Hand-over after visiting a catalogue house that supplies robot clubs and schools.

They want a ready-built one-pound combat robot: radio-controlled, with a wedge at the front and a powered vertical spinner. Their clubs have drivers but few people who can build a robot that survives a season. They expect to sell 400 a year.

What it must do:
- Weigh no more than 454 g in the arena. This is the class limit and is checked on a scale.
- Run on 7.4 V, which the clubs' chargers serve, for a full three-minute bout (0.05 h).
- Drive at 1 m/s or more on a smooth, level floor.
- Get under an opponent of its own weight, 4.5 N, then push and lift it.
- Reach at least 20 m/s at the spinner's tip on 7.4 V. The arenas allow no more than 30 m/s, even on a fresh charge.
- Fit the clubs' carrying trays as it stands: 230 mm wide, 200 mm long, 80 mm high.

Arena rules: all drives stop when the radio signal is lost. Power is switched from outside, with the hand kept behind the weapon. The weapon is locked whenever the robot is out of the arena.

It will be hit from every side by similar robots. Damaged armour or a damaged striking edge must be changed within 15 minutes between bouts, with hand keys. The clubs keep inch machine screws, so use those wherever bought parts allow.

The customer's shelf price leaves us $190 ex works, without the transmitter. Tooling has to be paid back within the first year.

We have our usual assembly benches, small mills and lathes. Our suppliers do moulding, casting, printing, sheet work, die cutting, heat treatment, grinding, plating and anodising, springs, rubber and foam, and circuit boards.

# The design

**1. Spend the 454 g first**

The load cases are an opponent's 4.5 N on the front, landings, and blows from any side. Two gearmotors (28 g each), a weapon motor (41 g) and a battery (22 g) take 119 g before there is any structure.

Four driven wheels would grip better. A second pair costs about 2 × (28 + 15) = 86 g, so I use two and steer by their speed difference.

**2. Stand on two wheels and one tip**

A full-width edge scraping the floor would lift on any twist of the body. Instead, a narrow fork touches the floor ahead of the wedge. Three points always touch.

The 57.15 mm tyres raise the tail, so the body leans nose down by 6.9°. The fork tip lands 36 mm ahead of the nose, and the nose clears the floor by 0.4 mm. The fork's ridge meets the floor at 20°, against 48° for the wedge.

The fork is 1 mm 420 stainless, folded into a ridge with two flanks and hardened to spring temper. With the opponent and a third of the robot on it, the tip carries up to 6 N, so M = 6 × 46 = 276 N·mm at the ridge's root. Even a flat strip as narrow as the 5.3 mm tip would see 312 MPa there, and the folded section is far deeper. Landings, not lifting, call for the temper.

**3. One folded pan carries everything**

A moulded tray is the alternative. At an assumed $6,000 for the mould, it adds $15 to each of the first year's robots, which the price cannot spare. A laser-cut and folded pan needs no mould.

It is 1.5 mm 6061-T4, because T6 cracks at a 1.5 mm inside radius. At 2 mm its estimated 138 g would become 184 g and break the class limit. Six 16 mm holes in the floor under the wedge save another 4.9 g (6 × 201 mm² × 1.5 mm).

The pan is T-shaped. Two 37.5 mm gearmotors in line, with 30 mm between them for terminals and wires, make the tail 108 mm wide. The wings reach 163 mm and cover all but the tops of the wheels from the front.

**4. Armour that comes off with a key**

The lid and two wedge panels are 1.5 mm polycarbonate. An aluminium lid would weigh 51 g against 23 g, and would all but enclose the receiver in metal. All three are die-cut from one sheet stock, and the panels are then bent hot.

Each panel has two screws. Its ear stands about 21 mm past the chassis to meet off-centre opponents. Its top flap laps the lid's front edge by up to 8 mm, so a blade sliding up the wedge passes over all but 3 to 4 mm of that edge at each end of the flap.

**5. Put the motor inside the spinner**

A belt-driven disc needs its own shaft, bearings, pulleys and belt. A drum clamped round a 28 mm outrunner needs only one extra bearing.

The teeth turn on a 27.9 mm radius. At 1,100 rpm/V and 7.4 V that is 8,140 rpm and 23.8 m/s. A fresh pack at 8.4 V gives 27.0 m/s, inside the arena's cap.

Two opposed teeth balance each other. At full driving speed the robot advances 4.7 mm between teeth. A tooth's leading edge lies 2.1 mm inside the circle of its trailing corner, so the edge can bite at that speed, but a slower approach may only rub. The tip must be ground back behind its edge; at 25.7 mm radius that leaves 21.9 m/s before drag. The front of the drum rises, so the reaction presses the robot down onto its floor.

**6. Clamp, do not key, the drum**

Two identical 7075-T6 halves grip the bell. Four 8-32 screws pass through the teeth and one half into the other half. At 0.5 N·m each pulls about 0.5 / (0.2 × 0.00417) = 600 N. The grip is then roughly 2 × 0.15 × 2,400 × 0.014 = 10 N·m, far above the motor's 0.086 N·m, and a harder blow slips the drum.

The teeth are 5 mm wear steel at 450 HB. Each comes off with two screws. The heads sit on the trailing side, out of the blow, but a hit then pulls on them.

**7. Light uprights, one on each side**

With a single upright, every blow would act on the motor's four screws with a 14 mm arm. I use two, 6.35 mm thick, with a 4 mm bore needle bearing in the second.

They are HDPE at about 8 g each. In aluminium the pair would be some 28 g heavier. They are milled, since 400 of each would not repay a mould. The screws bear on plastic or run in it, so they are only snugged, to 0.15 N·m.

**8. Enough torque to slide an opponent**

I assume a third of the robot's weight rests on the fork tip, and friction there is 0.3. With an opponent aboard, drag is 0.3 × (1.5 + 4.5) = 1.8 N, or 0.026 N·m per wheel. The tyres carry the other 3 N, so they need a friction of 0.6. Getting under it asks more: half its weight on the 20° ridge, at the same friction, adds 2.25 × tan 37° = 1.7 N to 1.1 N of drag. That is 0.04 N·m per wheel and a tyre friction of 0.93. The gearmotors are taken at 0.04 N·m running and 0.12 N·m stalled. Their 430 rpm gives 1.29 m/s.

Each foam tyre is squeezed between a turned hub's flange and a washer. The wheel's centre is 11 mm outside the gearbox bush. At 1.5 N per wheel that is 17 N·mm, under 10 MPa in the 3 mm shaft, so no outer bearing is fitted. Landings load the shaft far more and are to be tested.

**9. Pull a plug to arm it**

A link that must stay in during a fight can be shaken out. Here a plug in a switched jack cuts the power, and is pulled for the bout. The jack is in the tail floor, 70 mm behind the teeth's path and 12 mm off the ground, so the robot stands with the plug in.

Each 1.6 A (stalled) gearmotor has a 17 × 13 mm controller rated 2.8 A. The outrunner has a 20 A one. A slow 6 A fuse protects the terminal blocks yet passes the short spin-up current. A tie through each upright holds the leads clear of the drum.

**Making**
- Pan: laser-cut, folded, drilled, anodised; ten press nuts.
- Fork, nut strips, teeth, hub washers: laser-cut. The fork is folded, hardened and ground; strips and teeth are drilled and blackened.
- Lid and panels: steel-rule die.
- Drum halves and uprights: milled. Hubs: turned.
- Tyres: cut from foam slab. Drive controllers: soldered boards.
- Bought: gearmotors, outrunner, needle bearing, weapon controller, receiver, battery, connectors, screws.

**Assembly and service**
1. Set the press nuts; fit gearmotors, hubs and tyres.
2. Fit the jack and its plug, then the electronics and battery.
3. Hold the nut strips behind the wedge and screw on the fork.
4. Build the weapon on its uprights, lower it in and screw it from below, checking that the shaft turns freely.
5. Connect the plugs and tie the leads.
6. Fit the lid, then the panels.

Panels and teeth come off without opening the body. Taking off the fork frees its nut strips, so refitting it means opening the body and lifting out the weapon to hold them.

**Check against the brief**
- 454 g: about 451 g estimated, without the power plug. To be weighed; there is almost no margin.
- 7.4 V: met; pack and motors are rated for it.
- Three minutes: an assumed 3 A average uses 150 of 360 mAh. To be tested, with the heating of the jack and the two-pin battery plug, which carry all of it; 3 A is that plug's usual rating.
- 1 m/s: 1.29 m/s calculated. To be tested.
- Push and lift 4.5 N: drive torque suffices on the assumptions above, but the tyres' grip is not shown, and their foam must be chosen for it. To be tested. Beside the fork the panels end 3 to 4 mm up, so a low opponent there is pushed, not lifted, until their feet are brought lower.
- Tip speed: the 30 m/s cap is met at 27.0 m/s unloaded. The 20 m/s minimum is to be tested, since 23.8 m/s, or 21.9 m/s with the tips ground back, ignores drag.
- Tray: met by the robot itself, at about 205 mm wide, 175 mm long with its power plug in, and 70 mm high with a tooth upright. With the weapon's new lock set, to be tested.
- Signal loss: the receiver has a failsafe. To be tested.
- Switching: met, 70 mm behind the teeth's path. The tail is lifted about 10 mm to pull the plug.
- Weapon lock: missed. It is a loose 25 mm C-clamp set across a tooth. It comes off only after the plug is pulled, so a hand is then close to a powered weapon. Before release the clamp must give way to a loose lock that is set and drawn from behind the robot, and that has been tested against the motor's full torque. Three things have to be worked out. The lock must hold the drum both ways with no room to run up: the motor's steady push is only 0.086 / 0.0279 = 3.1 N at a tooth's tip, but a drum that is already turning hits harder. It must stay on while the robot is carried. And it must keep within the tray, which leaves 25 mm of length and 10 mm above an upright tooth. The model does not have this lock.
- Blows from every side: not shown. The wheels stand bare at the sides and rear; their shafts and the pan's walls have to be worked out for a spinner's hit.
- 15-minute repairs: to be tested. Threadlocker on the tooth and fork screws cures too slowly, so they need locking patches. For a quick change of fork, the nut strips must be fixed to the wedge.
- Inch screws: met, except four M3 screws fixed by the outrunner.
- $190: not costed, nor is the tooling's first-year payback; both need quotes. The choices that serve it are folded sheet, a cheap cutting die, milled uprights and bought motors.

Weak spots: a blow of about 360 N on a tooth's tip overcomes its screws' preload, so the drum must back each tooth from behind. The uprights hang on threads in plastic and need nuts let into their feet. The 0.4 mm under the nose will catch on a raised floor seam unless the fork's tip is set lower.

design.py (build123d, millimetres) builds the pieces and their assembly, and ends with product, the parts list, where each made piece names the folder of its shop programs. Its other words: bodies: what moves as one, the first standing still; joins: how the copies of a body hold; joints: a tree, each at 0 in the pose drawn; holds_by: the pair that keeps a setting, or hand, or load; lifted: off the floor for this move; rolls: how it runs on the floor; cables: drawn only; order: each copy with the way it comes from, and how far; show: about six seconds of the product at work; comes_out: pulls right out; along: threaded on before the wire is fixed; in_place: wound, tied or threaded where it sits; carries: the load of its use; yearly: how many are made in a year; spec: the ratings, loads, sizes and flows of such a product; drives: what moves each axis. Part 1 of 2:

FILE: design.py
"""One-pound combat robot: two driven wheels, a wedge with a fork, and a vertical drum spinner.

Sizes on the body are in the chassis's frame: x across (+x is the robot's left), y rearward from
the middle of the tail, z up from the underside. On the wedge, s runs up the slope from the nose bend.
"""
import math

from build123d import *


# Button screws, ASME B18.3: thread, pitch, head diameter, head height, key
UNC_2 = (2.18, 0.454, 4.1, 1.15, 1.27)
UNC_4 = (2.84, 0.635, 5.3, 1.5, 1.59)
UNC_6 = (3.5, 0.794, 6.65, 1.85, 1.98)
UNC_8 = (4.17, 0.794, 7.8, 2.2, 2.38)
EIGHTH = 25.4 / 8  # screw lengths go by eighths of an inch
CLEAR_2, CLEAR_M3, CLEAR_4, CLEAR_6, CLEAR_8 = 2.4, 3.2, 3.2, 4.0, 4.4
CLOSE_4 = 3  # a close clearance hole, which places what the screw holds
TAP_DRILL_4, TAP_DRILL_8, DRILL_POINT = 2.25, 3.4, 118
NUT_D, NUT_H, NUT_HOLE, NUT_SHANK, NUT_SHANK_H = 7.1, 1.8, 4.76, 4.8, 1.4  # self-clinching nut 6-32

# Chassis
SHEET = 1.5
BEND_R = 1.5
CORNER = BEND_R + SHEET
HEIGHT = 30.5
AXLE_Y, AXLE_Z = 3, 15.5
NOSE_Y, WING_Y, REAR_Y = -106.5, -27.5, 29
WING_X, TAIL_X = 81.5, 54
WEDGE_ANGLE = 41
FLANGE_X, FLANGE_END = 67, -74  # inner edge and front end of the wings' top flanges
TAB_X, TAB_W = 38, 21  # the tabs over the gearmotors
EDGE_R = 2
RELIEF, CORNER_RELIEF, SEAM = 2, 1, 0.4
CHEEK_Z, CHEEK_Y = 4.5, -97  # the side wall's free point under the wedge
SLOT_X, SLOT_S = 19.4, 17  # the wedge's opening for the uprights
THROAT_X, THROAT_S = 12.3, 13.2  # and for the teeth
ARMOUR_X = 73
LID_SCREWS = [(side * x, y) for side in (1, -1) for x, y in ((46.7, -5.2), (ARMOUR_X, -33), (ARMOUR_X, -63.3))]
PANEL_SCREW_S = (17.7, 32.7)
FORK_SCREW_S = (2.6, THROAT_S)
REAR_HOLES, REAR_HOLE_D = [(side * 37, z) for side in (1, -1) for z in (11.5, 23.5)], 3.2
FLOOR_HOLE_D, FLOOR_HOLE_X, FLOOR_HOLE_Y, FLOOR_HOLE_PITCH = 16, 30, -92, 19  # in the floor under the wedge, to keep the robot within its class's weight
FLOOR_HOLES = [(side * (FLOOR_HOLE_X + k * FLOOR_HOLE_PITCH), FLOOR_HOLE_Y) for side in (1, -1) for k in range(3)]
JACK_AT, JACK_HEADING, JACK_HOLE = (24, 19.5), -65, 6.2

# Lid and wedge panels
ARMOUR = 1.5
LID_REAR_X, LID_FRONT_X = 54.3, 82
LID_STEP_Y, LID_FRONT_Y, LID_R = -24.5, -71.8, 0.75
LID_NOTCHES = ((20.5, -57.2), (12.3, -48))  # half width and rear end: for the uprights, for the drum
PANEL_FOOT_S, EAR_FOOT_S = -2.5, -1.5  # the panels guard the wedge and end at its nose; the fork does the lifting
FLAP_R, FLAP_GAP = 4, 0.3
FLAP_EDGE = [(81, 42.8), (69, 48.5), (63.5, 52.4)]  # in the flat, from the ear to the flap's rear edge
EAR_LINE = ((99.7, EAR_FOOT_S), (92.3, 37.5))
EAR_ANGLE, EAR_R, EAR_LIP = 70, 2, 3.5
LEFT_PANEL_EDGE = [(29.5, FLAP_EDGE[-1][1]), (24.8, 44), (20, 36), (20, 22), (20.9, PANEL_FOOT_S)]
RIGHT_PANEL_EDGE = [(24.7, FLAP_EDGE[-1][1]), (23.4, 44), (22, 36), (21, 29), (24.2, 20), (20.9, 18.4), (23.6, PANEL_FOOT_S)]

# Fork
FORK_T, FORK_R = 1, 1.5  # at spring temper the tip gives until the nose lands, and comes back
FORK_SLOPE, FLANK_ANGLE = 13, 42  # ridge to the chassis floor; flanks to the ridge
FORK_L, RIDGE_X = 46, 3.4
FORK_TIP_X, FORK_TIP_R, FORK_BEVEL, FORK_LAND = 2.65, 0.6, 3, 0.3
FLANK_KINK = (7, 10.3)  # in the flat: from the middle, from the tip
FORK_RELIEF = (1.7, 1.4)
FLANK_TOP = 2.7  # between the two bends where they run together
FORK_FOOT_S, FORK_TOP_S, FORK_EAR_S, FORK_CORNER_R = -3.6, 12.2, 16.4, 1
STRIP_W, STRIP_T = 5.6, 3  # a strip with two threads needs no anvil or spanner in the nose

# Weapon
DRUM_Y, DRUM_Z = -78.5, 38.8
UPRIGHT_T, UPRIGHT_X, UPRIGHT_R = 6.35, 12.7, 15  # x: the inner faces
UPRIGHT_MID = UPRIGHT_X + UPRIGHT_T / 2
UPRIGHT_TOE = 10  # the foot's front end, ahead of the drum's axis
FOOT_SCREWS, FOOT_THREAD, FOOT_DRILL = (-5, 9.5), 9.5, 12  # from the drum's axis; depths
TIE_HOLE = (9.5, -21)  # behind and below the drum's axis, for the tie that keeps the leads out of the drum
MOTOR_CLOCK = 12
MOTOR_SCREWS = [(8, 0), (-8, 0), (0, 9.5), (0, -9.5)]  # the 16 x 19 cross of a 28 mm outrunner
MOTOR_SCREW, MOTOR_SCREW_L = (3, 0.5, 5.7, 1.65, 2), 8  # ISO 7380-2
MOTOR_FLANGE, MOTOR_FLANGE_T = 6.9, 0.7  # its flange spreads the load on the plastic
MOTOR_GRIP, MOTOR_HEAD_BORE, MOTOR_RELIEF = 4.7, 7.2, 6.5  # the plastic under the heads, which lie flush
BELL_D, BASE_L, BELL_START, BELL_END = 27.9, 5.2, 5.5, 20.4  # along the motor from its base
COLLAR_D, COLLAR_END, SHAFT_D, SHAFT_END = 8.5, 24.2, 4, 34.3
STATOR_D, STATOR_TUBE, STATOR_FROM, STATOR_TO = 22, 9, 8, 16
BEARING_D, BEARING_L, BEARING_WALL, NEEDLE_D = 8, 8, 0.5, 1.5  # HK0408
BEARING_SEAT = 7.92
LEAD_IN = 0.4
DRUM_W, DRUM_START, DRUM_ANGLE = 16.5, 5.7, 17
LIP_D, LIP_Z = 25, BELL_END - DRUM_START  # the lip that stops on the bell's end and keeps the drum off the motor's base
SPLIT, CLAMP_GAP = 3, 0.8  # the parting's step from the axis
SEAT, SHELF, LUG = 9, 13.9, 21.5  # the tooth's seat along the screws; its shelf and the lugs across them
ROOT_R = 1.5  # between seat and shelf, where the lug's neck is 3.2 thick
DRUM_BACK = [((14.3, SHELF), 0), ((17.6, -3.3), 5), ((8.6, -21), 16)]  # corners and their radii
DRUM_SCREW_R, DRUM_SCREW_PITCH = 18, 8.5
DRUM_SCREW_Z = [(DRUM_W + side * DRUM_SCREW_PITCH) / 2 for side in (-1, 1)]
TOOTH_T, TOOTH_FOOT, TOOTH_TIP = 5, SHELF + 0.3, 24.1
TOOTH_HEEL = SHELF + ROOT_R - TOOTH_FOOT  # the bevel that clears the root

# Drive
TYRE_D, TYRE_W, TYRE_X = 57.15, 19.05, 55.5
GEARBOX_D, GEARBOX_L, CAN_D, CAN_FLATS, GEARMOTOR_L = 16, 11, 15.5, 12, 37.5
GEARBOX_SCREW, GEARBOX_THREAD = 5.5, 3  # two 2-56 threads 11 apart
BUSH_D, BUSH_HOLE = 5, 5.1
AXLE_D, AXLE_FLAT, AXLE_L = 3, 1, 23.5
MOTOR_TAB_Y, MOTOR_TAB_L, TERMINAL_L = 5.5, 2.5, 5
END_CAP, CAN_SEAM, CAP_RIVETS = 1.2, 0.2, (9.6, 7)  # the can's end cap and the pitch of its four rivets
HUB_D, HUB_L, FLANGE_D, FLANGE_T = 12, 20.5, 21, 1.2
HUB_NOSE_D, HUB_NOSE, HUB_PLAY = 4.8, 2.1, 0.2  # the nose stops on the gearbox's bush, with the flange 0.95 clear of the screw heads
HUB_X = TAIL_X + HUB_PLAY + HUB_NOSE  # the flange's back
GROOVE_Z = TYRE_X + TYRE_W - HUB_X
HUB_BORE, HUB_CHAMFER, TYRE_BORE = 3.02, 0.3, 11.6
WASHER_T, WASHER_BORE = 1.2, 12.2
GROOVE_D, GROOVE_W, CIRCLIP_T = 11.5, 1.1, 1  # DIN 471 12 x 1
SET_SCREW_AT, SET_SCREW_L, SET_THREAD_END = 8, 1.5 * EIGHTH, 1.2

# Electrics
TAPE, TAPE_T = 10, 1
DECK = SHEET + TAPE_T
SQUEEZE = 0.04  # of sleeves, plugs and terminals on what they grip
BATTERY = (49, 12, 17)
BATTERY_AT = (-BATTERY[0] / 2, REAR_Y - SHEET - TAPE_T - BATTERY[1] / 2)  # behind the right motor, against the rear wall
BALANCE_PLUG, BALANCE_PITCH, BALANCE_AT = (7.5, 9.8, 4.1), 2.5, (36, 21, 16.5)  # JST XH, 3 poles
FUSE_D, FUSE_L, FUSE_AT = 4, 18, (-23, -8, 24.5)  # in a red sleeve
BOARD_L, BOARD_W, BOARD_T, BOARD_R = 17, 13, 1, 1
BOARD_POWER_X, BOARD_POWER_Y, BOARD_POWER_HOLE = 7, (4.5, 1.5, -1.5, -4.5), 0.85  # motor A, plus, minus, motor B
BOARD_SIGNAL_X, BOARD_SIGNAL_Y, BOARD_SIGNAL_HOLE = -7, (5.1, 2.5, -0.1), 0.6  # pulse, 5 V, ground
BOARD_HEADER_Y, BOARD_HEADER_HOLE = (-2.95, -4.95), 0.8  # the calibration jumper's pins
SLEEVE_L, SLEEVE_T, ROOM_BELOW, ROOM_ABOVE = 18, 0.3, 1.8, 2.9
BOARD_Z = SLEEVE_T + ROOM_BELOW
RIGHT_DRIVE_AT, LEFT_DRIVE_AT = (-54, -40, 38), (2, -22, 180)  # x, y and heading
SPINNER_ESC, SPINNER_ESC_AT = (26, 13, 6), (54, -56)
RECEIVER, RECEIVER_AT = (24, 21, 11), (36, -23)
PIN, PIN_PITCH, PIN_L, PIN_X, WELL_Z = 0.64, 2.54, 6, -7, 4.5
ANTENNA = [(13, -16.5, 13), (24, -17, 18), (32, -10, 20), (23, -5, 21)]
SERVO_PLUG = (7.8, 2.5, 14)
BLOCK, BLOCK_CAP, PORT_PITCH, PORT_D, PORT_Z, PORT_DEPTH = (10, 10.5, 6), (8.6, 9.3, 0.3), 2.4, 1.8, 2.2, 6
RED_BLOCK_AT, BLACK_BLOCK_AT = (-46, -56), (-46, -68)
JACK, JACK_NECK, JACK_NECK_L, JACK_TAG_Z, JACK_TAG_L = (7, 11, 10.5), 6, 4.5, (2, 5.5, 9), 3.5
OFF_PIN_D, OFF_PIN_L, OFF_GRIP_D, OFF_GRIP_L = 3.5, 14, 7.5, 17  # the angled 3.5 mm plug that switches the robot off
TAG_W, TAG_T, TAG_SLEEVE_D, TAG_SLEEVE_L = 2, 0.3, 2.6, 6
PHASE_PLUG, PHASE_PITCH, PHASE_WALL, PHASE_NOSE, PHASE_SOCKET_L, PHASE_GRIP = (12, 5.2), 3.5, 0.8, 6, 9, 4
PHASE_PLUG_AT, PHASE_HEADING = (56, -63.5, 21), -25
PLUG, PLUG_GRIP, PLUG_AT, PLUG_HEADING = (17, 7.4, 4.2), 4, (-36.7, -39, 24), -83
TIE_W, TIE_T, TIE_BUNDLE, TIE_HEAD = 2.5, 1, 4.6, (4.6, 3.6, 4.6)
TIE_WEB, TIE_ROOM = UPRIGHT_R - TIE_HOLE[0], 1.6  # what an upright's tie goes round: the plate behind its hole, and a row of leads
BATTERY_TIE, PHASE_TIE = (-5.5, -4.6, 23.5), (41, -53, 21)
TIE_PLACES = [(BATTERY_TIE, 218, 32), (PHASE_TIE, -55, 12)]  # middle of the bundle, its heading, the tail

BOTTOM = (Align.CENTER, Align.CENTER, Align.MIN)
TOP = (Align.CENTER, Align.CENTER, Align.MAX)


def sin(angle):
    return math.sin(math.radians(angle))


def cos(angle):
    return math.cos(math.radians(angle))


def tan(angle):
    return math.tan(math.radians(angle))


# The wedge's outer face, from where it leaves the nose bend
WEDGE = Plane((0, NOSE_Y + CORNER * (1 - sin(WEDGE_ANGLE)), CORNER * (1 + cos(WEDGE_ANGLE))), x_dir=(1, 0, 0), z_dir=(0, -sin(WEDGE_ANGLE), cos(WEDGE_ANGLE)))
WEDGE_L = (HEIGHT - WEDGE.origin.Z) / sin(WEDGE_ANGLE)
FORK_SCREWS = [(side * UPRIGHT_MID, s) for side in (1, -1) for s in FORK_SCREW_S]
PANEL_SCREWS = [(side * ARMOUR_X, s) for side in (1, -1) for s in PANEL_SCREW_S]
UPRIGHT_SCREWS = [(side * UPRIGHT_MID, DRUM_Y + y) for side in (1, -1) for y in FOOT_SCREWS]


def mirrored(half):
    """A whole outline from its +x half."""
    return [*half, *((-x, y) for x, y in reversed(half))]


def tapped(thread_d, thread_depth, drill_d, drill_depth):
    """A blind tapped hole, down from z = 0."""
    with BuildPart(mode=Mode.PRIVATE) as hole:
        with BuildSketch(Plane.XZ):
            Polygon((0, 0), (0, -drill_depth - drill_d / 2 / tan(DRILL_POINT / 2)), (drill_d / 2, -drill_depth), (drill_d / 2, -thread_depth), (thread_d / 2, -thread_depth), (thread_d / 2, 0), align=None)
        revolve(axis=Axis.Z)
    return hole.part


# ---------------------------------------------------------------- folded sheet


class Bend:
    """A bend about the line a to b of the flat. What lies right of that line folds, up if the angle is positive, and carries the bends that follow."""

    def __init__(self, a, b, angle, radius, thickness, follow=()):
        self.a, self.b, self.angle, self.radius, self.thickness, self.follow = a, b, angle, radius, thickness, follow
        self.k = 0.38 if radius <= thickness else 0.43
        self.allowance = math.radians(abs(angle)) * (radius + self.k * thickness)
        along = Vector(b) - Vector(a)
        self.frame = Plane(a, x_dir=(along.Y, -along.X, 0), z_dir=(0, 0, 1)).location * Pos(-self.allowance / 2, 0)
        self.centre = thickness + radius if angle > 0 else -radius

    def swing(self, part=1.0):
        """Carries the flat, from that part of the way through the bend, to where it is folded."""
        return self.frame * Pos(0, 0, self.centre) * Rot(0, -self.angle * part, 0) * Pos(-self.allowance * part, 0, -self.centre) * self.frame.inverse()

    def band(self, flat, start, end):
        return (flat & self.frame * Pos((start + end) / 2, 0) * Rectangle(end - start, 1000)).face()

    def knee(self, flat):
        """The bent zone: a true cylinder, ended where the outline crosses it."""
        zone = (self.frame.inverse() * self.band(flat, 0, self.allowance)).face()

        def section(part, y0, y1, spare):
            x = self.allowance * part
            corners = [(x, y0, -spare), (x, y1, -spare), (x, y1, self.thickness + spare), (x, y0, self.thickness + spare)]
            return self.swing(part) * self.frame * Wire.make_polygon(corners)

        def span(part):
            x = self.allowance * min(max(part, 1e-4), 1 - 1e-4)
            box = (zone & Edge.make_line((x, -500), (x, 500))).bounding_box()
            return box.min.Y, box.max.Y

        box = zone.bounding_box()
        hinge = Axis((0, 0, self.centre), (0, -math.copysign(1, self.angle), 0)).located(self.frame)
        ring = Solid.revolve(Face(section(0, box.min.Y - 1, box.max.Y + 1, 0)), abs(self.angle), hinge)
        ends = Solid.make_loft([section(k / 6, *span(k / 6), 0.2) for k in range(7)])
        return ring & ends


def folded(flat, thickness, bends):
    """The solids of a flat face that is folded along its bends."""
    solids = []
    for bend in bends:
        solids.append(bend.knee(flat))
        solids += [bend.swing() * solid for solid in folded(bend.band(flat, bend.allowance, 500), thickness, bend.follow)]
        flat = bend.band(flat, -500, 0)
    return [Solid.extrude(flat, (0, 0, thickness)), *solids]


def formed(*corners):
    """The section of chassis sheet whose outer face runs anticlockwise through these corners."""
    with BuildSketch(mode=Mode.PRIVATE) as section:
        with BuildLine():
            FilletPolyline(*corners, radius=CORNER)
            offset(amount=SHEET, side=Side.LEFT)
        make_face()
    return section.sketch


# ---------------------------------------------------------------- body


def floor_outline():
    """The +x half of the flat floor, between the bends."""
    wing, tail, rear = WING_X - CORNER, TAIL_X - CORNER, REAR_Y - CORNER
    return [(WING_X, NOSE_Y + CORNER), (WING_X, FLANGE_END - RELIEF), (wing - CORNER_RELIEF, FLANGE_END - RELIEF), (wing - CORNER_RELIEF, FLANGE_END), (wing, FLANGE_END),
            (wing, WING_Y), (tail - CORNER_RELIEF, WING_Y), (tail - CORNER_RELIEF, WING_Y + RELIEF), (tail, WING_Y + RELIEF),
            (tail, rear - CORNER_RELIEF), (tail - CORNER_RELIEF, rear - CORNER_RELIEF), (tail - CORNER_RELIEF, rear)]


def cheek_outline():
    """The side wall's point under the wedge, as y and z."""
    under = WEDGE.offset(-SHEET - SEAM).origin
    top = HEIGHT - CORNER
    return [(FLANGE_END, CHEEK_Z), (CHEEK_Y, CHEEK_Z), (CHEEK_Y, under.Z + (CHEEK_Y - under.Y) * tan(WEDGE_ANGLE)), (under.Y + (top - under.Z) / tan(WEDGE_ANGLE), top), (FLANGE_END, top)]


def opening_outline():
    """The +x half of the wedge's opening for the weapon."""
    return [(THROAT_X, THROAT_S), (THROAT_X, SLOT_S), (SLOT_X, SLOT_S), (SLOT_X, WEDGE_L)]


def make_chassis():
    crest = WEDGE.from_local_coords((0, WEDGE_L))
    apex = WEDGE.origin.Y - WEDGE.origin.Z / tan(WEDGE_ANGLE)
    rear_span = TAIL_X - CORNER - CORNER_RELIEF
    with BuildPart() as side:
        # wing wall with its top flange; the front of the wall stands free, so that the punch clears the wedge
        with BuildSketch(Plane.XZ.offset(-WING_Y)):
            add(formed((WING_X - 2 * CORNER, 0), (WING_X, 0), (WING_X, HEIGHT), (FLANGE_X, HEIGHT)))
        extrude(amount=WING_Y - FLANGE_END)
        with BuildSketch(Plane.YZ.offset(WING_X)):
            Polygon(*cheek_outline(), align=None)
        extrude(amount=SHEET, dir=(-1, 0, 0))
        # tail wall with its tab
        with BuildSketch(Plane.XZ.offset(-TAB_W / 2)):
            add(formed((TAIL_X, CORNER), (TAIL_X, HEIGHT), (TAB_X, HEIGHT)))
        extrude(amount=TAB_W)
        with BuildSketch(Plane.XZ.offset(-WING_Y - RELIEF)):
            add(formed((TAIL_X - 2 * CORNER, 0), (TAIL_X, 0), (TAIL_X, 2 * CORNER)))
        extrude(amount=WING_Y + RELIEF - (REAR_Y - CORNER - CORNER_RELIEF))
        with BuildSketch(Plane.YZ.offset(TAIL_X)):
            with Locations((WING_Y + RELIEF, CORNER)):
                Rectangle(REAR_Y - SHEET - SEAM - WING_Y - RELIEF, HEIGHT - CORNER, align=Align.MIN)
            with Locations((0, HEIGHT)):
                Rectangle(TAB_W + 2 * RELIEF, 2 * (CORNER + CORNER_RELIEF), mode=Mode.SUBTRACT)
        extrude(amount=SHEET, dir=(-1, 0, 0))
        tips = [edge for edge in side.edges().filter_by(Axis.Z).filter_by_position(Axis.Z, HEIGHT - SHEET, HEIGHT) if min(abs(edge.center().X - x) for x in (TAB_X, FLANGE_X)) < 0.01]
        fillet(tips, EDGE_R)
        with BuildSketch(Plane.YZ.offset(TAIL_X)):
            with Locations((AXLE_Y, AXLE_Z)):
                Circle(BUSH_HOLE / 2)
                with GridLocations(2 * GEARBOX_SCREW, 0, 2, 1):
                    Circle(CLEAR_2 / 2)
        extrude(amount=-SHEET, mode=Mode.SUBTRACT)
    with BuildPart() as chassis:
        with BuildSketch():
            Polygon(*mirrored(floor_outline()), align=None)
        extrude(amount=SHEET)
        with BuildSketch(Plane.YZ):  # the wedge, folded back over the floor
            add(formed((crest.Y, crest.Z), (apex, 0), (NOSE_Y + 2 * CORNER, 0)))
        extrude(amount=WING_X, both=True)
        with BuildSketch(Plane.YZ):  # rear wall
            add(formed((REAR_Y - 2 * CORNER, 0), (REAR_Y, 0), (REAR_Y, 2 * CORNER)))
        extrude(amount=rear_span, both=True)
        with BuildSketch(Plane.XZ.offset(-REAR_Y)):
            with Locations((0, CORNER)):
                Rectangle(2 * TAIL_X, HEIGHT - CORNER, align=(Align.CENTER, Align.MIN))
            with Locations(*REAR_HOLES):
                Circle(REAR_HOLE_D / 2, mode=Mode.SUBTRACT)
        extrude(amount=SHEET)
        add(side.part)
        add(side.part.mirror(Plane.YZ))
        with BuildSketch(WEDGE):
            Polygon(*mirrored(opening_outline()), align=None)
            with Locations(*PANEL_SCREWS):
                Circle(NUT_HOLE / 2)
            with Locations(*FORK_SCREWS):
                Circle(CLEAR_4 / 2)
        extrude(amount=-SHEET, mode=Mode.SUBTRACT)
        with BuildSketch(Plane.XY.offset(HEIGHT)):
            with Locations(*LID_SCREWS):
                Circle(NUT_HOLE / 2)
        extrude(amount=-SHEET, mode=Mode.SUBTRACT)
        with BuildSketch():
            with Locations(*UPRIGHT_SCREWS):
                Circle(CLOSE_4 / 2)
            with Locations(JACK_AT):
                Circle(JACK_HOLE / 2)
            with Locations(*FLOOR_HOLES):
                Circle(FLOOR_HOLE_D / 2)
        extrude(amount=SHEET, mode=Mode.SUBTRACT)
    return chassis.part


def lid_outline():
    (wide, wide_end), (narrow, narrow_end) = LID_NOTCHES
    return mirrored([(narrow, narrow_end), (narrow, wide_end), (wide, wide_end), (wide, LID_FRONT_Y), (LID_FRONT_X, LID_FRONT_Y), (LID_FRONT_X, LID_STEP_Y), (LID_REAR_X, LID_STEP_Y), (LID_REAR_X, REAR_Y)])


def make_lid():
    with BuildPart() as lid:
        with BuildSketch() as outline:
            Polygon(*lid_outline(), align=None)
            fillet(outline.vertices(), LID_R)
            with Locations(*LID_SCREWS):
                Circle(CLEAR_6 / 2, mode=Mode.SUBTRACT)
        extrude(amount=ARMOUR)
    return lid.part


def panel_flat(side):
    """A wedge panel's flat and its bends, in the wedge's frame; side is 1 for the robot's left."""
    corner = (HEIGHT + ARMOUR + FLAP_GAP - WEDGE.origin.Z) / sin(WEDGE_ANGLE)
    flap_s = corner - FLAP_R * tan(WEDGE_ANGLE / 2) + Bend((0, 0), (1, 0), -WEDGE_ANGLE, FLAP_R, ARMOUR).allowance / 2
    flap = Bend((LID_FRONT_X + EAR_LIP * 2, flap_s), (UPRIGHT_X, flap_s), -WEDGE_ANGLE, FLAP_R, ARMOUR)
    ear = Bend(*EAR_LINE, -EAR_ANGLE, EAR_R, ARMOUR)
    (x0, s0), (x1, s1) = EAR_LINE
    reach = ear.allowance / 2 + EAR_LIP
    corners = [(x0 - reach / 2, s0), (x0 + reach, s0 + reach / 2), (x1 + reach + 1, s1 - reach / 2), (x1, s1), *FLAP_EDGE, *(LEFT_PANEL_EDGE if side > 0 else RIGHT_PANEL_EDGE)]
    if side < 0:
        flap, ear = (Bend((-bend.b[0], bend.b[1]), (-bend.a[0], bend.a[1]), bend.angle, bend.radius, ARMOUR) for bend in (flap, ear))
    with BuildSketch(mode=Mode.PRIVATE) as flat:
        Polygon(*[(side * x, s) for x, s in corners][::side], align=None)
        with Locations(*[(side * ARMOUR_X, s) for s in PANEL_SCREW_S]):
            Circle(CLEAR_6 / 2, mode=Mode.SUBTRACT)
    return flat.face(), [ear, flap]


def make_panel(side):
    flat, bends = panel_flat(side)
    solids = folded(flat, ARMOUR, bends)
    with BuildPart() as panel:
        add(solids)
    return panel.part


def make_left_panel():
    return make_panel(1)


def make_right_panel():
    return make_panel(-1)


def fork_bends(side):
    """The ridge bend of one side, which carries the valley bend between flank and foot."""
    opening = WEDGE_ANGLE - FORK_SLOPE
    top = RIDGE_X + FLANK_TOP
    valley = [(side * top, 0), (side * (top + FORK_L / 2 * tan(opening) / sin(FLANK_ANGLE)), -FORK_L / 2)]
    foot = Bend(*valley[::-side], math.degrees(math.acos(cos(FLANK_ANGLE) * cos(opening))), FORK_R, FORK_T)
    return Bend(*[(side * RIDGE_X, -FORK_L), (side * RIDGE_X, 0)][::side], -FLANK_ANGLE, FORK_R, FORK_T, [foot])


def fork_seat():
    """Where the fork lies on the chassis: its feet flat on the wedge, its top edge just below the throat."""
    ridge = fork_bends(1)
    foot = Rot(FORK_SLOPE, 0, 0) * ridge.swing() * ridge.follow[0].swing() * Pos(*ridge.follow[0].b)
    return Pos(WEDGE.from_local_coords((0, FORK_TOP_S, -foot.position.dot(WEDGE.z_dir)))) * Rot(FORK_SLOPE, 0, 0)


def fork_flat():
    """The fork's flat and its bends: the ridge runs along -y from the origin."""
    ridge = fork_bends(1)
    valley = ridge.follow[0]
    unfold = (fork_seat() * ridge.swing() * valley.swing()).inverse()

    def on_foot(x, s):
        return tuple((unfold * Pos(WEDGE.from_local_coords((x, s)))).position)[:2]

    edge = UPRIGHT_X + UPRIGHT_T
    start, end = Vector(on_foot(edge, FORK_FOOT_S)), Vector(on_foot(0, FORK_FOOT_S))
    crotch = Axis(start, end - start).intersect(Axis(valley.a, Vector(valley.b) - Vector(valley.a)))
    rounded = [on_foot(edge, FORK_FOOT_S), on_foot(edge, FORK_EAR_S), on_foot(THROAT_X, FORK_EAR_S), on_foot(THROAT_X, FORK_TOP_S - FORK_T / 2)]
    half = [(FORK_TIP_X, -FORK_L), (FORK_TIP_X, FORK_BEVEL - FORK_L), (FLANK_KINK[0], FLANK_KINK[1] - FORK_L), (crotch.X, crotch.Y), *rounded, valley.b]
    with BuildSketch(mode=Mode.PRIVATE) as flat:
        Polygon(*mirrored(half), align=None)
        fillet([v for v in flat.vertices() if any(math.dist((abs(v.X), v.Y), p) < 0.01 for p in rounded)], FORK_CORNER_R)
        fillet(flat.vertices().group_by(Axis.Y)[0], FORK_TIP_R)
        with Locations((RIDGE_X, 0), (-RIDGE_X, 0)):  # reliefs where the bends run together
            Rectangle(*FORK_RELIEF, mode=Mode.SUBTRACT)
        with Locations(*mirrored([on_foot(UPRIGHT_MID, s) for s in FORK_SCREW_S])):
            Circle(CLEAR_4 / 2, mode=Mode.SUBTRACT)
    return flat.face(), [ridge, fork_bends(-1)]


def make_fork():
    flat, bends = fork_flat()
    solids = folded(flat, FORK_T, bends)
    with BuildPart() as fork:
        add(solids)
        with BuildSketch(Plane.YZ):  # the tip is ground to slip under an opponent
            Polygon((-FORK_L, FORK_LAND), (FORK_BEVEL - FORK_L, FORK_T), (-FORK_L, FORK_T), align=None)
        extrude(amount=RIDGE_X, both=True, mode=Mode.SUBTRACT)
    return fork.part


def make_nut_strip():
    with BuildPart() as strip:
        with BuildSketch():
            low, high = FORK_SCREW_S
            SlotCenterPoint((0, (low + high) / 2), (0, high), STRIP_W)
            with Locations((0, low), (0, high)):
                Circle(UNC_4[0] / 2, mode=Mode.SUBTRACT)
        extrude(amount=STRIP_T)
    return strip.part


# ---------------------------------------------------------------- weapon

UPRIGHT_H = DRUM_Z - SHEET
MOTOR_HOLES = [(x * cos(MOTOR_CLOCK) - y * sin(MOTOR_CLOCK), x * sin(MOTOR_CLOCK) + y * cos(MOTOR_CLOCK)) for x, y in MOTOR_SCREWS]


def upright_blank():
    """About the drum's axis, x to the rear and y up."""
    lean = math.degrees(math.asin(UPRIGHT_R / math.hypot(UPRIGHT_TOE, UPRIGHT_H)) - math.atan2(UPRIGHT_TOE, UPRIGHT_H))
    brow = (-UPRIGHT_R * cos(lean), -UPRIGHT_R * sin(lean))
    with BuildPart(mode=Mode.PRIVATE) as blank:
        with BuildSketch():
            with BuildLine():
                Polyline(brow, (-UPRIGHT_TOE, -UPRIGHT_H), (UPRIGHT_R, -UPRIGHT_H), (UPRIGHT_R, 0))
                ThreePointArc((UPRIGHT_R, 0), (0, UPRIGHT_R), brow)
            make_face()
            with Locations(TIE_HOLE):
                Circle(CLEAR_M3 / 2, mode=Mode.SUBTRACT)
        extrude(amount=UPRIGHT_T)
        with Locations(Plane.XZ.offset(UPRIGHT_H)):
            with Locations(*[(x, UPRIGHT_T / 2) for x in FOOT_SCREWS]):
                add(tapped(UNC_4[0], FOOT_THREAD, TAP_DRILL_4, FOOT_DRILL), mode=Mode.SUBTRACT)
    return blank.part


def make_motor_upright():
    with BuildPart() as upright:
        add(upright_blank())
        with Locations((0, 0, UPRIGHT_T)):
            Hole(MOTOR_RELIEF / 2)  # for the shaft's circlip
            with Locations(*MOTOR_HOLES):
                CounterBoreHole(CLEAR_M3 / 2, MOTOR_HEAD_BORE / 2, UPRIGHT_T - MOTOR_GRIP)
    return upright.part


def make_bearing_upright():
    with BuildPart() as upright:
        add(upright_blank())
        with Locations((0, 0, UPRIGHT_T)):
            CounterSinkHole(BEARING_SEAT / 2, BEARING_SEAT / 2 + LEAD_IN, counter_sink_angle=90)
    return upright.part


def drum_outline():
    """One half, with x along its screws and the tooth toward +y."""
    near, far = SPLIT + CLAMP_GAP / 2, -SPLIT + CLAMP_GAP / 2
    with BuildSketch(mode=Mode.PRIVATE) as outline:
        Polygon((near, LUG), (near, 0), (far, 0), (far, -LUG), *[corner for corner, _ in reversed(DRUM_BACK)], (SEAT, SHELF), (SEAT, LUG), align=None)
        for corner, radius in DRUM_BACK:
            if radius:
                fillet(outline.vertices().sort_by_distance(corner)[0], radius)
        Circle(LIP_D / 2, mode=Mode.SUBTRACT)
    return outline.face()


def make_drum_half():
    with BuildPart() as half:
        with BuildSketch():
            add(drum_outline())
        extrude(amount=DRUM_W)
        fillet(half.edges().filter_by(Axis.Z).sort_by_distance((SEAT, SHELF, 0))[0], ROOT_R)
        Cylinder(BELL_D / 2, LIP_Z, align=BOTTOM, mode=Mode.SUBTRACT)
        with BuildSketch(Plane.YZ):
            with Locations(*[(DRUM_SCREW_R, z) for z in DRUM_SCREW_Z]):
                Circle(CLEAR_8 / 2)
            with Locations(*[(-DRUM_SCREW_R, z) for z in DRUM_SCREW_Z]):
                Circle(UNC_8[0] / 2)
        extrude(amount=LUG, both=True, mode=Mode.SUBTRACT)
    return half.part


def make_tooth():
    with BuildPart() as tooth:
        with BuildSketch():
            with Locations((TOOTH_FOOT, 0)):
                Rectangle(TOOTH_TIP - TOOTH_FOOT, DRUM_W, align=Align.MIN)
            with Locations(*[(DRUM_SCREW_R, z) for z in DRUM_SCREW_Z]):
                Circle(CLEAR_8 / 2, mode=Mode.SUBTRACT)
        extrude(amount=TOOTH_T)
        chamfer(tooth.edges().filter_by(Axis.Y).group_by(Axis.X)[0].sort_by(Axis.Z)[0], TOOTH_HEEL)
    return tooth.part


def make_motor_base():
    with BuildPart() as base:
        Cylinder(BELL_D / 2, BASE_L, align=BOTTOM)
        chamfer(base.edges().group_by(Axis.Z)[0], 0.5)
        with Locations((0, 0, 3.2)):
            Cylinder(BELL_D / 2 - 1.2, BASE_L, align=BOTTOM, mode=Mode.SUBTRACT)
        for k in range(4):  # cooling slots
            with BuildSketch(Plane(Rot(0, 0, 45 + 90 * k) * Plane.YZ.offset(10).location)):
                with Locations((0, 2.9)):
                    RectangleRounded(10, 3, 1.2)
            extrude(amount=BELL_D / 2, mode=Mode.SUBTRACT)
        Cylinder(STATOR_TUBE / 2, STATOR_TO + 1, align=BOTTOM)
        Hole(SHAFT_D / 2 + 0.02)
        with Locations(*MOTOR_SCREWS):
            Cylinder(1.5, BASE_L, align=BOTTOM, mode=Mode.SUBTRACT)
    return base.part


def make_motor_stator():
    with BuildPart() as stator:
        with BuildSketch(Plane.XY.offset(STATOR_FROM)):  # twelve laminated teeth
            Circle(STATOR_D / 2)
            with PolarLocations(STATOR_D / 2, 12, 15):
                Rectangle(9, 0.8, mode=Mode.SUBTRACT)
            Circle(STATOR_TUBE / 2, mode=Mode.SUBTRACT)
        extrude(amount=STATOR_TO - STATOR_FROM)
        with BuildSketch(Plane.XY.offset(STATOR_FROM - 2)):  # and their coils
            with PolarLocations(8, 12):
                RectangleRounded(4.4, 2.4, 1)
        extrude(amount=STATOR_TO - STATOR_FROM + 4)
    return stator.part


def make_motor_bell():
    with BuildPart() as bell:
        with Locations((0, 0, BELL_START)):
            Cylinder(BELL_D / 2, BELL_END - BELL_START, align=BOTTOM)
            chamfer(bell.edges().group_by(Axis.Z)[-1], 0.6)
            Cylinder(BELL_D / 2 - 1, BELL_END - BELL_START - 1.6, align=BOTTOM, mode=Mode.SUBTRACT)
        with BuildSketch(Plane.XY.offset(STATOR_FROM)):  # fourteen magnets
            with PolarLocations(STATOR_D / 2 + 1.2, 14):
                Rectangle(1.8, 4)
        extrude(amount=STATOR_TO - STATOR_FROM)
        with Locations((0, 0, BELL_END)):
            Cylinder(COLLAR_D / 2, COLLAR_END - BELL_END, align=BOTTOM)
            with PolarLocations(8.5, 5):
                Hole(2.4, 1.6)
        Hole(SHAFT_D / 2)
        with Locations(Plane.YZ.offset(COLLAR_D / 2)):  # the socket of the collar's set screw
            with Locations((0, (BELL_END + COLLAR_END) / 2)):
                Hole(1.2, 1.2)
    return bell.part


def make_motor_shaft():
    with BuildPart() as shaft:
        with Locations((0, 0, -1.5)):
            Cylinder(SHAFT_D / 2, SHAFT_END + 1.5, align=BOTTOM)
        chamfer(shaft.edges().filter_by(GeomType.CIRCLE), 0.3)
        with Locations((0, 0, -0.1)):
            Cylinder(3, 0.5, align=TOP)  # circlip
    return shaft.part


def make_bearing_cup():
    with BuildPart() as cup:
        Cylinder(BEARING_D / 2, BEARING_L)
        fillet(cup.edges().filter_by(GeomType.CIRCLE), 0.8 * BEARING_WALL)
        Cylinder(BEARING_D / 2 - BEARING_WALL, BEARING_L - 2 * BEARING_WALL, mode=Mode.SUBTRACT)
        Cylinder(SHAFT_D / 2 + 0.2 * NEEDLE_D, BEARING_L, mode=Mode.SUBTRACT)
    return cup.part


def make_bearing_needles():
    middle, room = (SHAFT_D + NEEDLE_D) / 2, BEARING_L - 2 * BEARING_WALL
    with BuildPart() as needles:
        Cylinder(middle + 0.25 * NEEDLE_D, room - 0.2)  # the cage
        Cylinder(middle - 0.2 * NEEDLE_D, room, mode=Mode.SUBTRACT)
        with PolarLocations(middle, 8):
            Cylinder(NEEDLE_D / 2 - 0.01, room - 1.2)
    return needles.part


# ---------------------------------------------------------------- drive


def can_section(inset):
    with BuildSketch(mode=Mode.PRIVATE) as section:
        Circle(CAN_D / 2 - inset)
        Rectangle(CAN_D, CAN_FLATS - 2 * inset, mode=Mode.INTERSECT)
    return section.sketch


def make_gearmotor():
    """Its face on z = 0, the shaft toward +z, the flats of the can toward y."""
    with BuildPart() as motor:
        Cylinder(GEARBOX_D / 2, GEARBOX_L, align=TOP)
        chamfer(motor.edges().filter_by(GeomType.CIRCLE), 0.3)
        with BuildSketch(Plane.XY.offset(-GEARBOX_L)):
            add(can_section(0))
        extrude(amount=GEARBOX_L - GEARMOTOR_L)
        fillet(motor.edges().group_by(Axis.Z)[0], 0.5)
        with BuildSketch(Plane.XY.offset(-GEARBOX_L - CAN_SEAM), Plane.XY.offset(END_CAP - GEARMOTOR_L)):  # the seams at both ends of the can
            Circle(GEARBOX_D / 2)
            add(can_section(CAN_SEAM), mode=Mode.SUBTRACT)
        extrude(amount=CAN_SEAM, mode=Mode.SUBTRACT)
        Cylinder(BUSH_D / 2, SHEET, align=BOTTOM)
        with Locations((0, 0, -GEARMOTOR_L)):
            Cylinder(2.5, 1, align=TOP)  # rear bearing
            Cylinder(1.6, 1.5, align=TOP)
            with GridLocations(*CAP_RIVETS, 2, 2):
                Cylinder(0.8, 0.2, align=TOP)
            with GridLocations(2 * MOTOR_TAB_Y, 0, 2, 1):
                Box(0.4, 1.5, MOTOR_TAB_L, align=TOP)
        with GridLocations(2 * GEARBOX_SCREW, 0, 2, 1):
            Hole(UNC_2[0] / 2, GEARBOX_THREAD)
        with Locations((0, 0, SHEET)):
            Hole(AXLE_D / 2 + 0.02, SHEET + GEARBOX_L / 2)
    return motor.part


def make_axle():
    with BuildPart() as axle:
        with Locations((0, 0, 0.1 - GEARBOX_L / 2)):
            Cylinder(AXLE_D / 2, AXLE_L + GEARBOX_L / 2 - 0.1, align=BOTTOM)
        chamfer(axle.edges().group_by(Axis.Z)[-1], 0.3)
        with Locations((0, AXLE_FLAT, 2 * SHEET)):
            Box(AXLE_D, AXLE_D, AXLE_L, align=(Align.CENTER, Align.MIN, Align.MIN), mode=Mode.SUBTRACT)
    return axle.part


def hub_profile():
    """Radius and height, from the free end to the flange's back."""
    r, c = HUB_D / 2, HUB_CHAMFER
    return [(r - c, HUB_L), (r, HUB_L - c), (r, FLANGE_T), (FLANGE_D / 2 - c, FLANGE_T), (FLANGE_D / 2, FLANGE_T - c), (FLANGE_D / 2, 0)]


def make_hub():
    with BuildPart() as hub:
        with BuildSketch(Plane.XZ):
            Polygon((0, -HUB_NOSE), (HUB_NOSE_D / 2, -HUB_NOSE), (HUB_NOSE_D / 2, 0), *reversed(hub_profile()), (0, HUB_L), align=None)
            with Locations((GROOVE_D / 2, GROOVE_Z)):
                Rectangle(HUB_D, GROOVE_W, align=Align.MIN, mode=Mode.SUBTRACT)
        revolve(axis=Axis.Z)
        Hole(HUB_BORE / 2)
        chamfer(hub.edges().filter_by(GeomType.CIRCLE).filter_by(lambda edge: edge.radius < HUB_NOSE_D / 2 - HUB_CHAMFER), HUB_CHAMFER)
        with Locations(Location((0, HUB_D / 2, SET_SCREW_AT), (-90, 0, 0))):
            add(tapped(UNC_8[0], HUB_D / 2 - SET_THREAD_END, TAP_DRILL_8, HUB_D / 2), mode=Mode.SUBTRACT)
    return hub.part


def make_tyre():
    """Flange and washer squeeze the foam by a sixth and drive it; it is drawn as cut"""
    with BuildPart() as tyre:
        with BuildSketch():
            Circle(TYRE_D / 2)
            Circle(TYRE_BORE / 2, mode=Mode.SUBTRACT)
        extrude(amount=TYRE_W)
    return tyre.part


def make_hub_washer():
    with BuildPart() as washer:
        with BuildSketch():
            Circle(FLANGE_D / 2)
            Circle(WASHER_BORE / 2, mode=Mode.SUBTRACT)
        extrude(amount=WASHER_T)
    return washer.part


def make_circlip():
    inner, lug, back, hole, wide, gap = GROOVE_D / 2, 3.3, 1.8, 1.7, 3.4, 3.3
    across = (gap + wide) / 2
    with BuildPart() as ring:
        with BuildSketch() as flat:
            with Locations((0, 0.2 * back)):
                Circle(inner + 0.8 * back)
            with Locations((-across, -0.6 * inner), (across, -0.6 * inner)):
                Rectangle(wide, inner + lug, align=(Align.CENTER, Align.MAX))
            Circle(inner + lug, mode=Mode.INTERSECT)
            Circle(inner, mode=Mode.SUBTRACT)
            Rectangle(gap, inner + 2 * lug, align=(Align.CENTER, Align.MAX), mode=Mode.SUBTRACT)
            fillet(flat.vertices(), 0.15 * back)
            down = math.sqrt((inner + lug - hole) ** 2 - across**2)
            with Locations((-across, -down), (across, -down)):
                Circle(hole / 2, mode=Mode.SUBTRACT)
        extrude(amount=CIRCLIP_T)
    return ring.part


# ---------------------------------------------------------------- fasteners


def make_button_screw(size, length):
    d, pitch, head, high, key = size
    with BuildPart() as screw:
        with BuildSketch(Plane.XZ):
            with BuildLine():
                Polyline((0.7 * key, high), (0, high), (0, -length), (d / 2 - 0.6 * pitch, -length), (d / 2, 0.6 * pitch - length), (d / 2, 0), (head / 2, 0), (head / 2, 0.15 * high))
                RadiusArc((head / 2, 0.15 * high), (0.7 * key, high), -0.58 * head)
            make_face()
        revolve(axis=Axis.Z)
        with BuildSketch(Plane.XY.offset(high)):
            RegularPolygon(key / 2, 6, major_radius=False)
        extrude(amount=-0.75 * high, mode=Mode.SUBTRACT)
    return screw.part


def make_motor_screw():
    with BuildPart() as screw:
        add(make_button_screw(MOTOR_SCREW, MOTOR_SCREW_L))
        with BuildSketch():
            Circle(MOTOR_FLANGE / 2)
            Circle(MOTOR_SCREW[0] / 2, mode=Mode.SUBTRACT)
        extrude(amount=MOTOR_FLANGE_T)
    return screw.part


def make_set_screw():
    with BuildPart() as screw:
        Cylinder(UNC_8[0] / 2, SET_SCREW_L, align=TOP)
        chamfer(screw.edges().group_by(Axis.Z)[0], 0.9)
        with BuildSketch():
            RegularPolygon(UNC_6[4] / 2, 6, major_radius=False)
        extrude(amount=-SET_SCREW_L / 2, mode=Mode.SUBTRACT)
    return screw.part


def make_press_nut():
    with BuildPart() as nut:
        Cylinder(NUT_D / 2, NUT_H, align=BOTTOM)
        chamfer(nut.edges().group_by(Axis.Z)[-1], 0.3)
        Cylinder(NUT_SHANK / 2, NUT_SHANK_H, align=TOP)
        Hole(UNC_6[0] / 2)
    return nut.part


# ---------------------------------------------------------------- electrics


def make_drive_board():
    with BuildPart() as board:
        with BuildSketch():
            RectangleRounded(BOARD_L, BOARD_W, BOARD_R)
            with Locations(*[(BOARD_POWER_X, y) for y in BOARD_POWER_Y]):
                Circle(BOARD_POWER_HOLE / 2, mode=Mode.SUBTRACT)
            with Locations(*[(BOARD_SIGNAL_X, y) for y in BOARD_SIGNAL_Y]):
                Circle(BOARD_SIGNAL_HOLE / 2, mode=Mode.SUBTRACT)
            with Locations(*[(BOARD_SIGNAL_X, y) for y in BOARD_HEADER_Y]):
                Circle(BOARD_HEADER_HOLE / 2, mode=Mode.SUBTRACT)
        extrude(amount=BOARD_T)
    return board.part


def make_sleeve():
    room = ROOM_BELOW + BOARD_T + ROOM_ABOVE
    with BuildPart() as sleeve:
        with BuildSketch(Plane.YZ):
            with Locations((0, SLEEVE_T + room / 2)):
                RectangleRounded(BOARD_W + 2 * SLEEVE_T, room + 2 * SLEEVE_T, ROOM_BELOW + SLEEVE_T)
                RectangleRounded(BOARD_W - SQUEEZE, room, ROOM_BELOW, mode=Mode.SUBTRACT)
        extrude(amount=SLEEVE_L / 2, both=True)
    return sleeve.part


def make_tape():
    with BuildPart() as tape:
        Box(TAPE, TAPE, TAPE_T, align=TOP)
    return tape.part


def make_battery_pad():
    """Laid from the floor up the rear wall, so that a blow from any side loads one leg in shear."""
    long, wide, high = BATTERY
    back = wide / 2 + TAPE_T
    with BuildPart() as pad:
        with BuildSketch(Plane.YZ):
            with BuildLine():
                FilletPolyline((-back, -TAPE_T), (back, -TAPE_T), (back, high + TAPE_T), radius=BEND_R)
                offset(amount=TAPE_T, side=Side.LEFT)
            make_face()
        extrude(amount=long / 2 + TAPE_T, both=True)
    return pad.part


def make_battery():
    with BuildPart() as pack:
        Box(*BATTERY, align=BOTTOM)
        fillet(pack.edges().filter_by(Axis.X), 2)
        chamfer(pack.faces().filter_by(Axis.X).edges(), 0.6)
    return pack.part


def make_balance_plug():
    """Its leads enter from -x; two ribs key it."""
    long, wide, high = BALANCE_PLUG
    with BuildPart() as plug:
        Box(long, wide, high)
        with Locations((0, 0, high / 2)):
            with GridLocations(0, 2 * BALANCE_PITCH, 1, 2):
                Box(long, 0.8, 0.6, align=BOTTOM)
        with BuildSketch(Plane.YZ.offset(long / 2)):
            with GridLocations(BALANCE_PITCH, 0, 3, 1):
                Rectangle(1, 1)
        extrude(amount=-long / 2, mode=Mode.SUBTRACT)
    return plug.part


def make_fuse():
    with BuildPart() as fuse:
        Cylinder(FUSE_D / 2, FUSE_L, rotation=(0, 90, 0))
        chamfer(fuse.edges().filter_by(GeomType.CIRCLE), FUSE_D / 4)
    return fuse.part


def make_spinner_esc():
    with BuildPart() as esc:
        Box(*SPINNER_ESC, align=BOTTOM)
        fillet(esc.edges().filter_by(Axis.X), 1.5)
        with Locations((-SPINNER_ESC[0] / 4, 0, SPINNER_ESC[2] - 0.5)):  # the capacitor, under the sleeve
            Cylinder(2.5, SPINNER_ESC[1] - 3, rotation=(90, 0, 0))
    return esc.part


def make_receiver():
    with BuildPart() as case:
        Box(*RECEIVER, align=BOTTOM)
        fillet(case.edges().filter_by(Axis.Z), 1.5)
        chamfer(case.edges().group_by(Axis.Z)[-1], 0.5)
        with Locations((PIN_X, 0, WELL_Z)):
            Box(SERVO_PLUG[0] + 0.4, 7 * PIN_PITCH + 0.4, RECEIVER[2], align=BOTTOM, mode=Mode.SUBTRACT)
    return case.part


def make_receiver_pins():
    """Six channels and the battery row, three pins each at 2.54."""
    with BuildPart() as pins:
        with Locations((PIN_X, 0, WELL_Z)):
            with GridLocations(PIN_PITCH, PIN_PITCH, 3, 7):
                Box(PIN, PIN, PIN_L, align=BOTTOM)
    return pins.part


def make_antenna():
    long, wide, high = RECEIVER
    with BuildPart() as antenna:
        with BuildLine() as path:
            Spline((long / 2 - 3, -wide / 2, high - 3), *ANTENNA, tangents=((0, -1, 0), (-1, 0, 0)))
        with BuildSketch(Plane(path.line @ 0, z_dir=path.line % 0)):
            Circle(0.55)
        sweep()
    return antenna.part


def make_servo_plug():
    with BuildPart() as plug:
        Box(*SERVO_PLUG, align=BOTTOM)
        chamfer(plug.edges().filter_by(Axis.Z).group_by(Axis.Y)[0], 0.5)  # its key
        with GridLocations(PIN_PITCH, 0, 3, 1):
            Box(PIN - SQUEEZE, PIN - SQUEEZE, PIN_L + 0.5, align=BOTTOM, mode=Mode.SUBTRACT)
            with Locations((0, 0, SERVO_PLUG[2])):
                Box(1.6, 1.6, 3, align=TOP, mode=Mode.SUBTRACT)
    return plug.part


def make_terminal_block():
    with BuildPart() as block:
        Box(*BLOCK, align=BOTTOM)
        chamfer(block.edges().filter_by(Axis.X), 0.5)
        with Locations((0, 0, BLOCK[2])):
            Box(*BLOCK_CAP, align=BOTTOM)
        with BuildSketch(Plane.YZ.offset(BLOCK[0] / 2)):
            with GridLocations(PORT_PITCH, 0, 4, 1):
                with Locations((0, PORT_Z)):
                    Circle(PORT_D / 2)
                with Locations((0, 2 * PORT_Z)):  # release slot
                    Rectangle(PORT_D, 0.6)
        extrude(amount=-PORT_DEPTH, mode=Mode.SUBTRACT)
    return block.part


JACK_BACK = JACK_NECK / 2 + 0.5 - JACK[1]

def make_jack_body():
    with BuildPart() as body:
        with Locations((0, JACK_BACK + JACK[1] / 2)):
            Box(*JACK, align=BOTTOM)
        chamfer(body.edges().filter_by(Axis.Z), 0.5)
        Cylinder(JACK_NECK / 2, JACK_NECK_L, align=TOP)
        chamfer(body.edges().group_by(Axis.Z)[0], 0.4)
        with Locations((0, 0, -JACK_NECK_L)):
            Cylinder(OFF_PIN_D / 2 + 0.05, JACK_NECK_L, align=BOTTOM, mode=Mode.SUBTRACT)  # for a 3.5 mm mono plug
            Cylinder((OFF_PIN_D - SQUEEZE) / 2, OFF_PIN_L + 0.3, align=BOTTOM, mode=Mode.SUBTRACT)
    return body.part


def make_jack_tags():
    with BuildPart() as tags:
        with Locations(*[(0, JACK_BACK - JACK_TAG_L / 2, z) for z in JACK_TAG_Z]):
            Box(TAG_W, JACK_TAG_L, TAG_T)
    return tags.part


def make_tag_sleeve():
    with BuildPart() as sleeve:
        with BuildSketch(Plane.XZ):
            Circle(TAG_SLEEVE_D / 2)
            Circle((TAG_W - SQUEEZE) / 2, mode=Mode.SUBTRACT)
        extrude(amount=TAG_SLEEVE_L)
    return sleeve.part


def make_jack_nut():
    with BuildPart() as nut:
        with BuildSketch():
            Circle(4.25)
            with PolarLocations(4.4, 20):  # finger knurl
                Circle(0.4, mode=Mode.SUBTRACT)
            Circle(JACK_NECK / 2, mode=Mode.SUBTRACT)
        extrude(amount=2)
    return nut.part


def make_power_plug():
    """Its shoulder on z = 0, the pin upward, the grip toward +y."""
    r = OFF_PIN_D / 2
    with BuildPart() as plug:
        with BuildSketch(Plane.XZ):
            Polygon((0, 0), (r, 0), (r, OFF_PIN_L - 4), (r - 0.5, OFF_PIN_L - 3), (r - 0.2, OFF_PIN_L - 1.2), (r - 1.2, OFF_PIN_L), (0, OFF_PIN_L), align=None)
        revolve(axis=Axis.Z)
        with BuildSketch():
            with Locations((0, (OFF_GRIP_L - OFF_GRIP_D) / 2)):
                SlotOverall(OFF_GRIP_L, OFF_GRIP_D, rotation=90)
        extrude(amount=-OFF_GRIP_D)
        fillet(plug.edges().group_by(Axis.Z)[0], OFF_GRIP_D / 4)
    return plug.part


def make_battery_socket():
    """The shrouded half of the two-pin plug, on the leads of the jack."""
    long, wide, high = PLUG
    with BuildPart() as socket:
        Box(long, wide, high)
        fillet(socket.edges().filter_by(Axis.X), 0.6)
        with Locations((-long / 4, 0)):
            Box(long / 2, wide - 1.4, high - 1.4 - SQUEEZE, mode=Mode.SUBTRACT)
    return socket.part


def make_battery_plug():
    long, wide, high = PLUG
    with BuildPart() as plug:
        Box(long / 2 + PLUG_GRIP, wide - 1.4, high - 1.4, align=(Align.MAX, Align.CENTER, Align.CENTER))
        chamfer(plug.faces().sort_by(Axis.X)[-1].edges(), 0.4)
    return plug.part


def phase_section(wall):
    """Round on one side and square on the other, so that the plug goes in one way only."""
    wide, high = (size - 2 * wall for size in PHASE_PLUG)
    with BuildSketch(mode=Mode.PRIVATE) as section:
        Rectangle(wide, high)
        fillet(section.vertices().group_by(Axis.X)[-1], 0.4 * high)
    return section.sketch


def make_phase_socket():
    """Its mouth on x = 0."""
    with BuildPart() as socket:
        with BuildSketch(Plane.YZ):
            add(phase_section(0))
        extrude(amount=PHASE_SOCKET_L)
        with BuildSketch(Plane.YZ):
            add(phase_section(PHASE_WALL + SQUEEZE / 2))
        extrude(amount=PHASE_NOSE + 0.5, mode=Mode.SUBTRACT)
    return socket.part


def make_phase_plug():
    with BuildPart() as plug:
        with BuildSketch(Plane.YZ):
            add(phase_section(0))
        extrude(amount=-PHASE_GRIP)
        with BuildSketch(Plane.YZ):
            add(phase_section(PHASE_WALL))
        extrude(amount=PHASE_NOSE)
        chamfer(plug.edges().group_by(Axis.X)[-1], 0.4)
    return plug.part


def make_push_terminal():
    with BuildPart() as terminal:
        Box(1.2, 2.3, TERMINAL_L, align=TOP)
        fillet(terminal.edges().filter_by(Axis.Z), 0.5)
        Box(0.4 - SQUEEZE, 1.5, MOTOR_TAB_L, align=TOP, mode=Mode.SUBTRACT)
    return terminal.part


def make_cable_tie(tail):
    """Drawn round a bundle that runs along x; the tail leaves the head toward -y."""
    r = TIE_BUNDLE / 2
    with BuildPart() as tie:
        with BuildSketch(Plane.YZ):
            Circle(r + TIE_T)
            with Locations((0, r)):
                Rectangle(r + TIE_HEAD[1] + tail, TIE_T, align=(Align.MAX, Align.MIN))
            Circle(r, mode=Mode.SUBTRACT)
        extrude(amount=TIE_W / 2, both=True)
        with Locations((0, -r - TIE_HEAD[1] / 2, r + TIE_T / 2)):
            Box(*TIE_HEAD)
    return tie.part


def make_upright_tie():
    """Through the upright's hole, which lies along z, and round its rear edge; it holds the leads flat on the face z = 0."""
    with BuildPart() as tie:
        with BuildSketch(Plane.XZ) as loop:
            with Locations((0, -TIE_ROOM - TIE_T)):
                Rectangle(TIE_WEB + TIE_T, TIE_ROOM + UPRIGHT_T + 2 * TIE_T, align=Align.MIN)
            fillet(loop.vertices(), TIE_T)
            with Locations((TIE_T, -TIE_ROOM)):
                Rectangle(TIE_WEB - TIE_T, TIE_ROOM + UPRIGHT_T, align=Align.MIN, mode=Mode.SUBTRACT)
        extrude(amount=TIE_W / 2, both=True)
        with Locations(Plane.YZ.offset(TIE_WEB)):
            with Locations((0, UPRIGHT_T / 2)):
                Box(TIE_HEAD[0], TIE_HEAD[2], TIE_HEAD[1], align=BOTTOM)
    return tie.part


# ---------------------------------------------------------------- places

# The wheels lift the tail, and the robot rests on them and on the tip of its fork.
FORK_SEAT = fork_seat()
FORK_TIP = (FORK_SEAT * Pos(0, -FORK_L)).position - Vector(0, AXLE_Y, AXLE_Z)
PITCH = math.degrees(math.asin(TYRE_D / 2 / FORK_TIP.length) - math.atan2(-FORK_TIP.Z, -FORK_TIP.Y))
BODY = Pos(0, 0, TYRE_D / 2) * Rot(PITCH, 0, 0) * Pos(0, -AXLE_Y, -AXLE_Z)
ON_WEDGE = BODY * WEDGE.location
FLIP = Rot(180, 0, 0)


def outward(side, x, y=AXLE_Y, z=AXLE_Z):
    """z points out of that side of the robot, y up."""
    return BODY * Plane((side * x, y, z), x_dir=(0, side, 0), z_dir=(side, 0, 0)).location


MOTOR_UPRIGHT = outward(1, UPRIGHT_X, DRUM_Y, DRUM_Z)
BEARING_UPRIGHT = outward(1, -UPRIGHT_X - UPRIGHT_T, DRUM_Y, DRUM_Z)
BEARING = outward(1, -UPRIGHT_MID, DRUM_Y, DRUM_Z)
MOTOR = outward(-1, -UPRIGHT_X, DRUM_Y, DRUM_Z)
STATOR = MOTOR * Rot(0, 0, -MOTOR_CLOCK)
HALVES = [MOTOR * Pos(0, 0, DRUM_START) * Rot(0, 0, DRUM_ANGLE + turn) for turn in (0, 180)]
SIDES = (1, -1)  # left, right


def on_deck(x, y, heading=0):
    return Pos(x, y, DECK) * Rot(0, 0, heading)


DRIVES = [on_deck(*LEFT_DRIVE_AT), on_deck(*RIGHT_DRIVE_AT)]
PACK, ESC, RADIO = on_deck(*BATTERY_AT), on_deck(*SPINNER_ESC_AT), on_deck(*RECEIVER_AT)
RED_BLOCK, BLACK_BLOCK = on_deck(*RED_BLOCK_AT), on_deck(*BLACK_BLOCK_AT)
CHANNELS = [RADIO * Pos(PIN_X, (3 - k) * PIN_PITCH, WELL_Z) for k in range(3)]  # right drive, left drive, weapon
POWER_JACK = Pos(*JACK_AT, SHEET) * Rot(0, 0, JACK_HEADING)
BALANCE = Pos(BALANCE_AT)
POWER_PLUG = Pos(PLUG_AT) * Rot(0, 0, PLUG_HEADING)
FUSE = Pos(FUSE_AT)
MOTOR_PLUG = Pos(PHASE_PLUG_AT) * Rot(0, 0, PHASE_HEADING)
PADS = [*DRIVES, RED_BLOCK, BLACK_BLOCK, ESC, RADIO]
TIES = [Pos(at) * Rot(0, 0, heading) for at, heading, _ in TIE_PLACES]
UPRIGHT_TIES = [upright * Pos(TIE_HOLE) for upright in (MOTOR_UPRIGHT, BEARING_UPRIGHT)]

if __name__ == "__main__":
    armour_screw = make_button_screw(UNC_6, 2 * EIGHTH)
    fork_screw, foot_screw = make_button_screw(UNC_4, 2 * EIGHTH), make_button_screw(UNC_4, 3 * EIGHTH)
    gearbox_screw, drum_screw = make_button_screw(UNC_2, 1.25 * EIGHTH), make_button_screw(UNC_8, 6 * EIGHTH)
    press_nut, motor_screw, set_screw = make_press_nut(), make_motor_screw(), make_set_screw()
    gearmotor, axle, hub, tyre, washer, circlip = make_gearmotor(), make_axle(), make_hub(), make_tyre(), make_hub_washer(), make_circlip()
    drum_half, tooth, nut_strip = make_drum_half(), make_tooth(), make_nut_strip()
    tape, drive_board, sleeve, terminal, servo_plug = make_tape(), make_drive_board(), make_sleeve(), make_push_terminal(), make_servo_plug()
    tag_sleeve, upright_tie = make_tag_sleeve(), make_upright_tie()
    assembly = Compound(children=[
        BODY * make_chassis(),  # Chassis-1
        *[BODY * Pos(x, y, HEIGHT - SHEET) * FLIP * press_nut for x, y in LID_SCREWS],  # Press nut
        *[ON_WEDGE * Pos(x, s, -SHEET) * FLIP * press_nut for x, s in PANEL_SCREWS],  # Press nut
        BODY * Pos(0, 0, HEIGHT) * make_lid(),  # Lid-1
        *[BODY * Pos(x, y, HEIGHT + ARMOUR) * armour_screw for x, y in LID_SCREWS],  # Armour screw
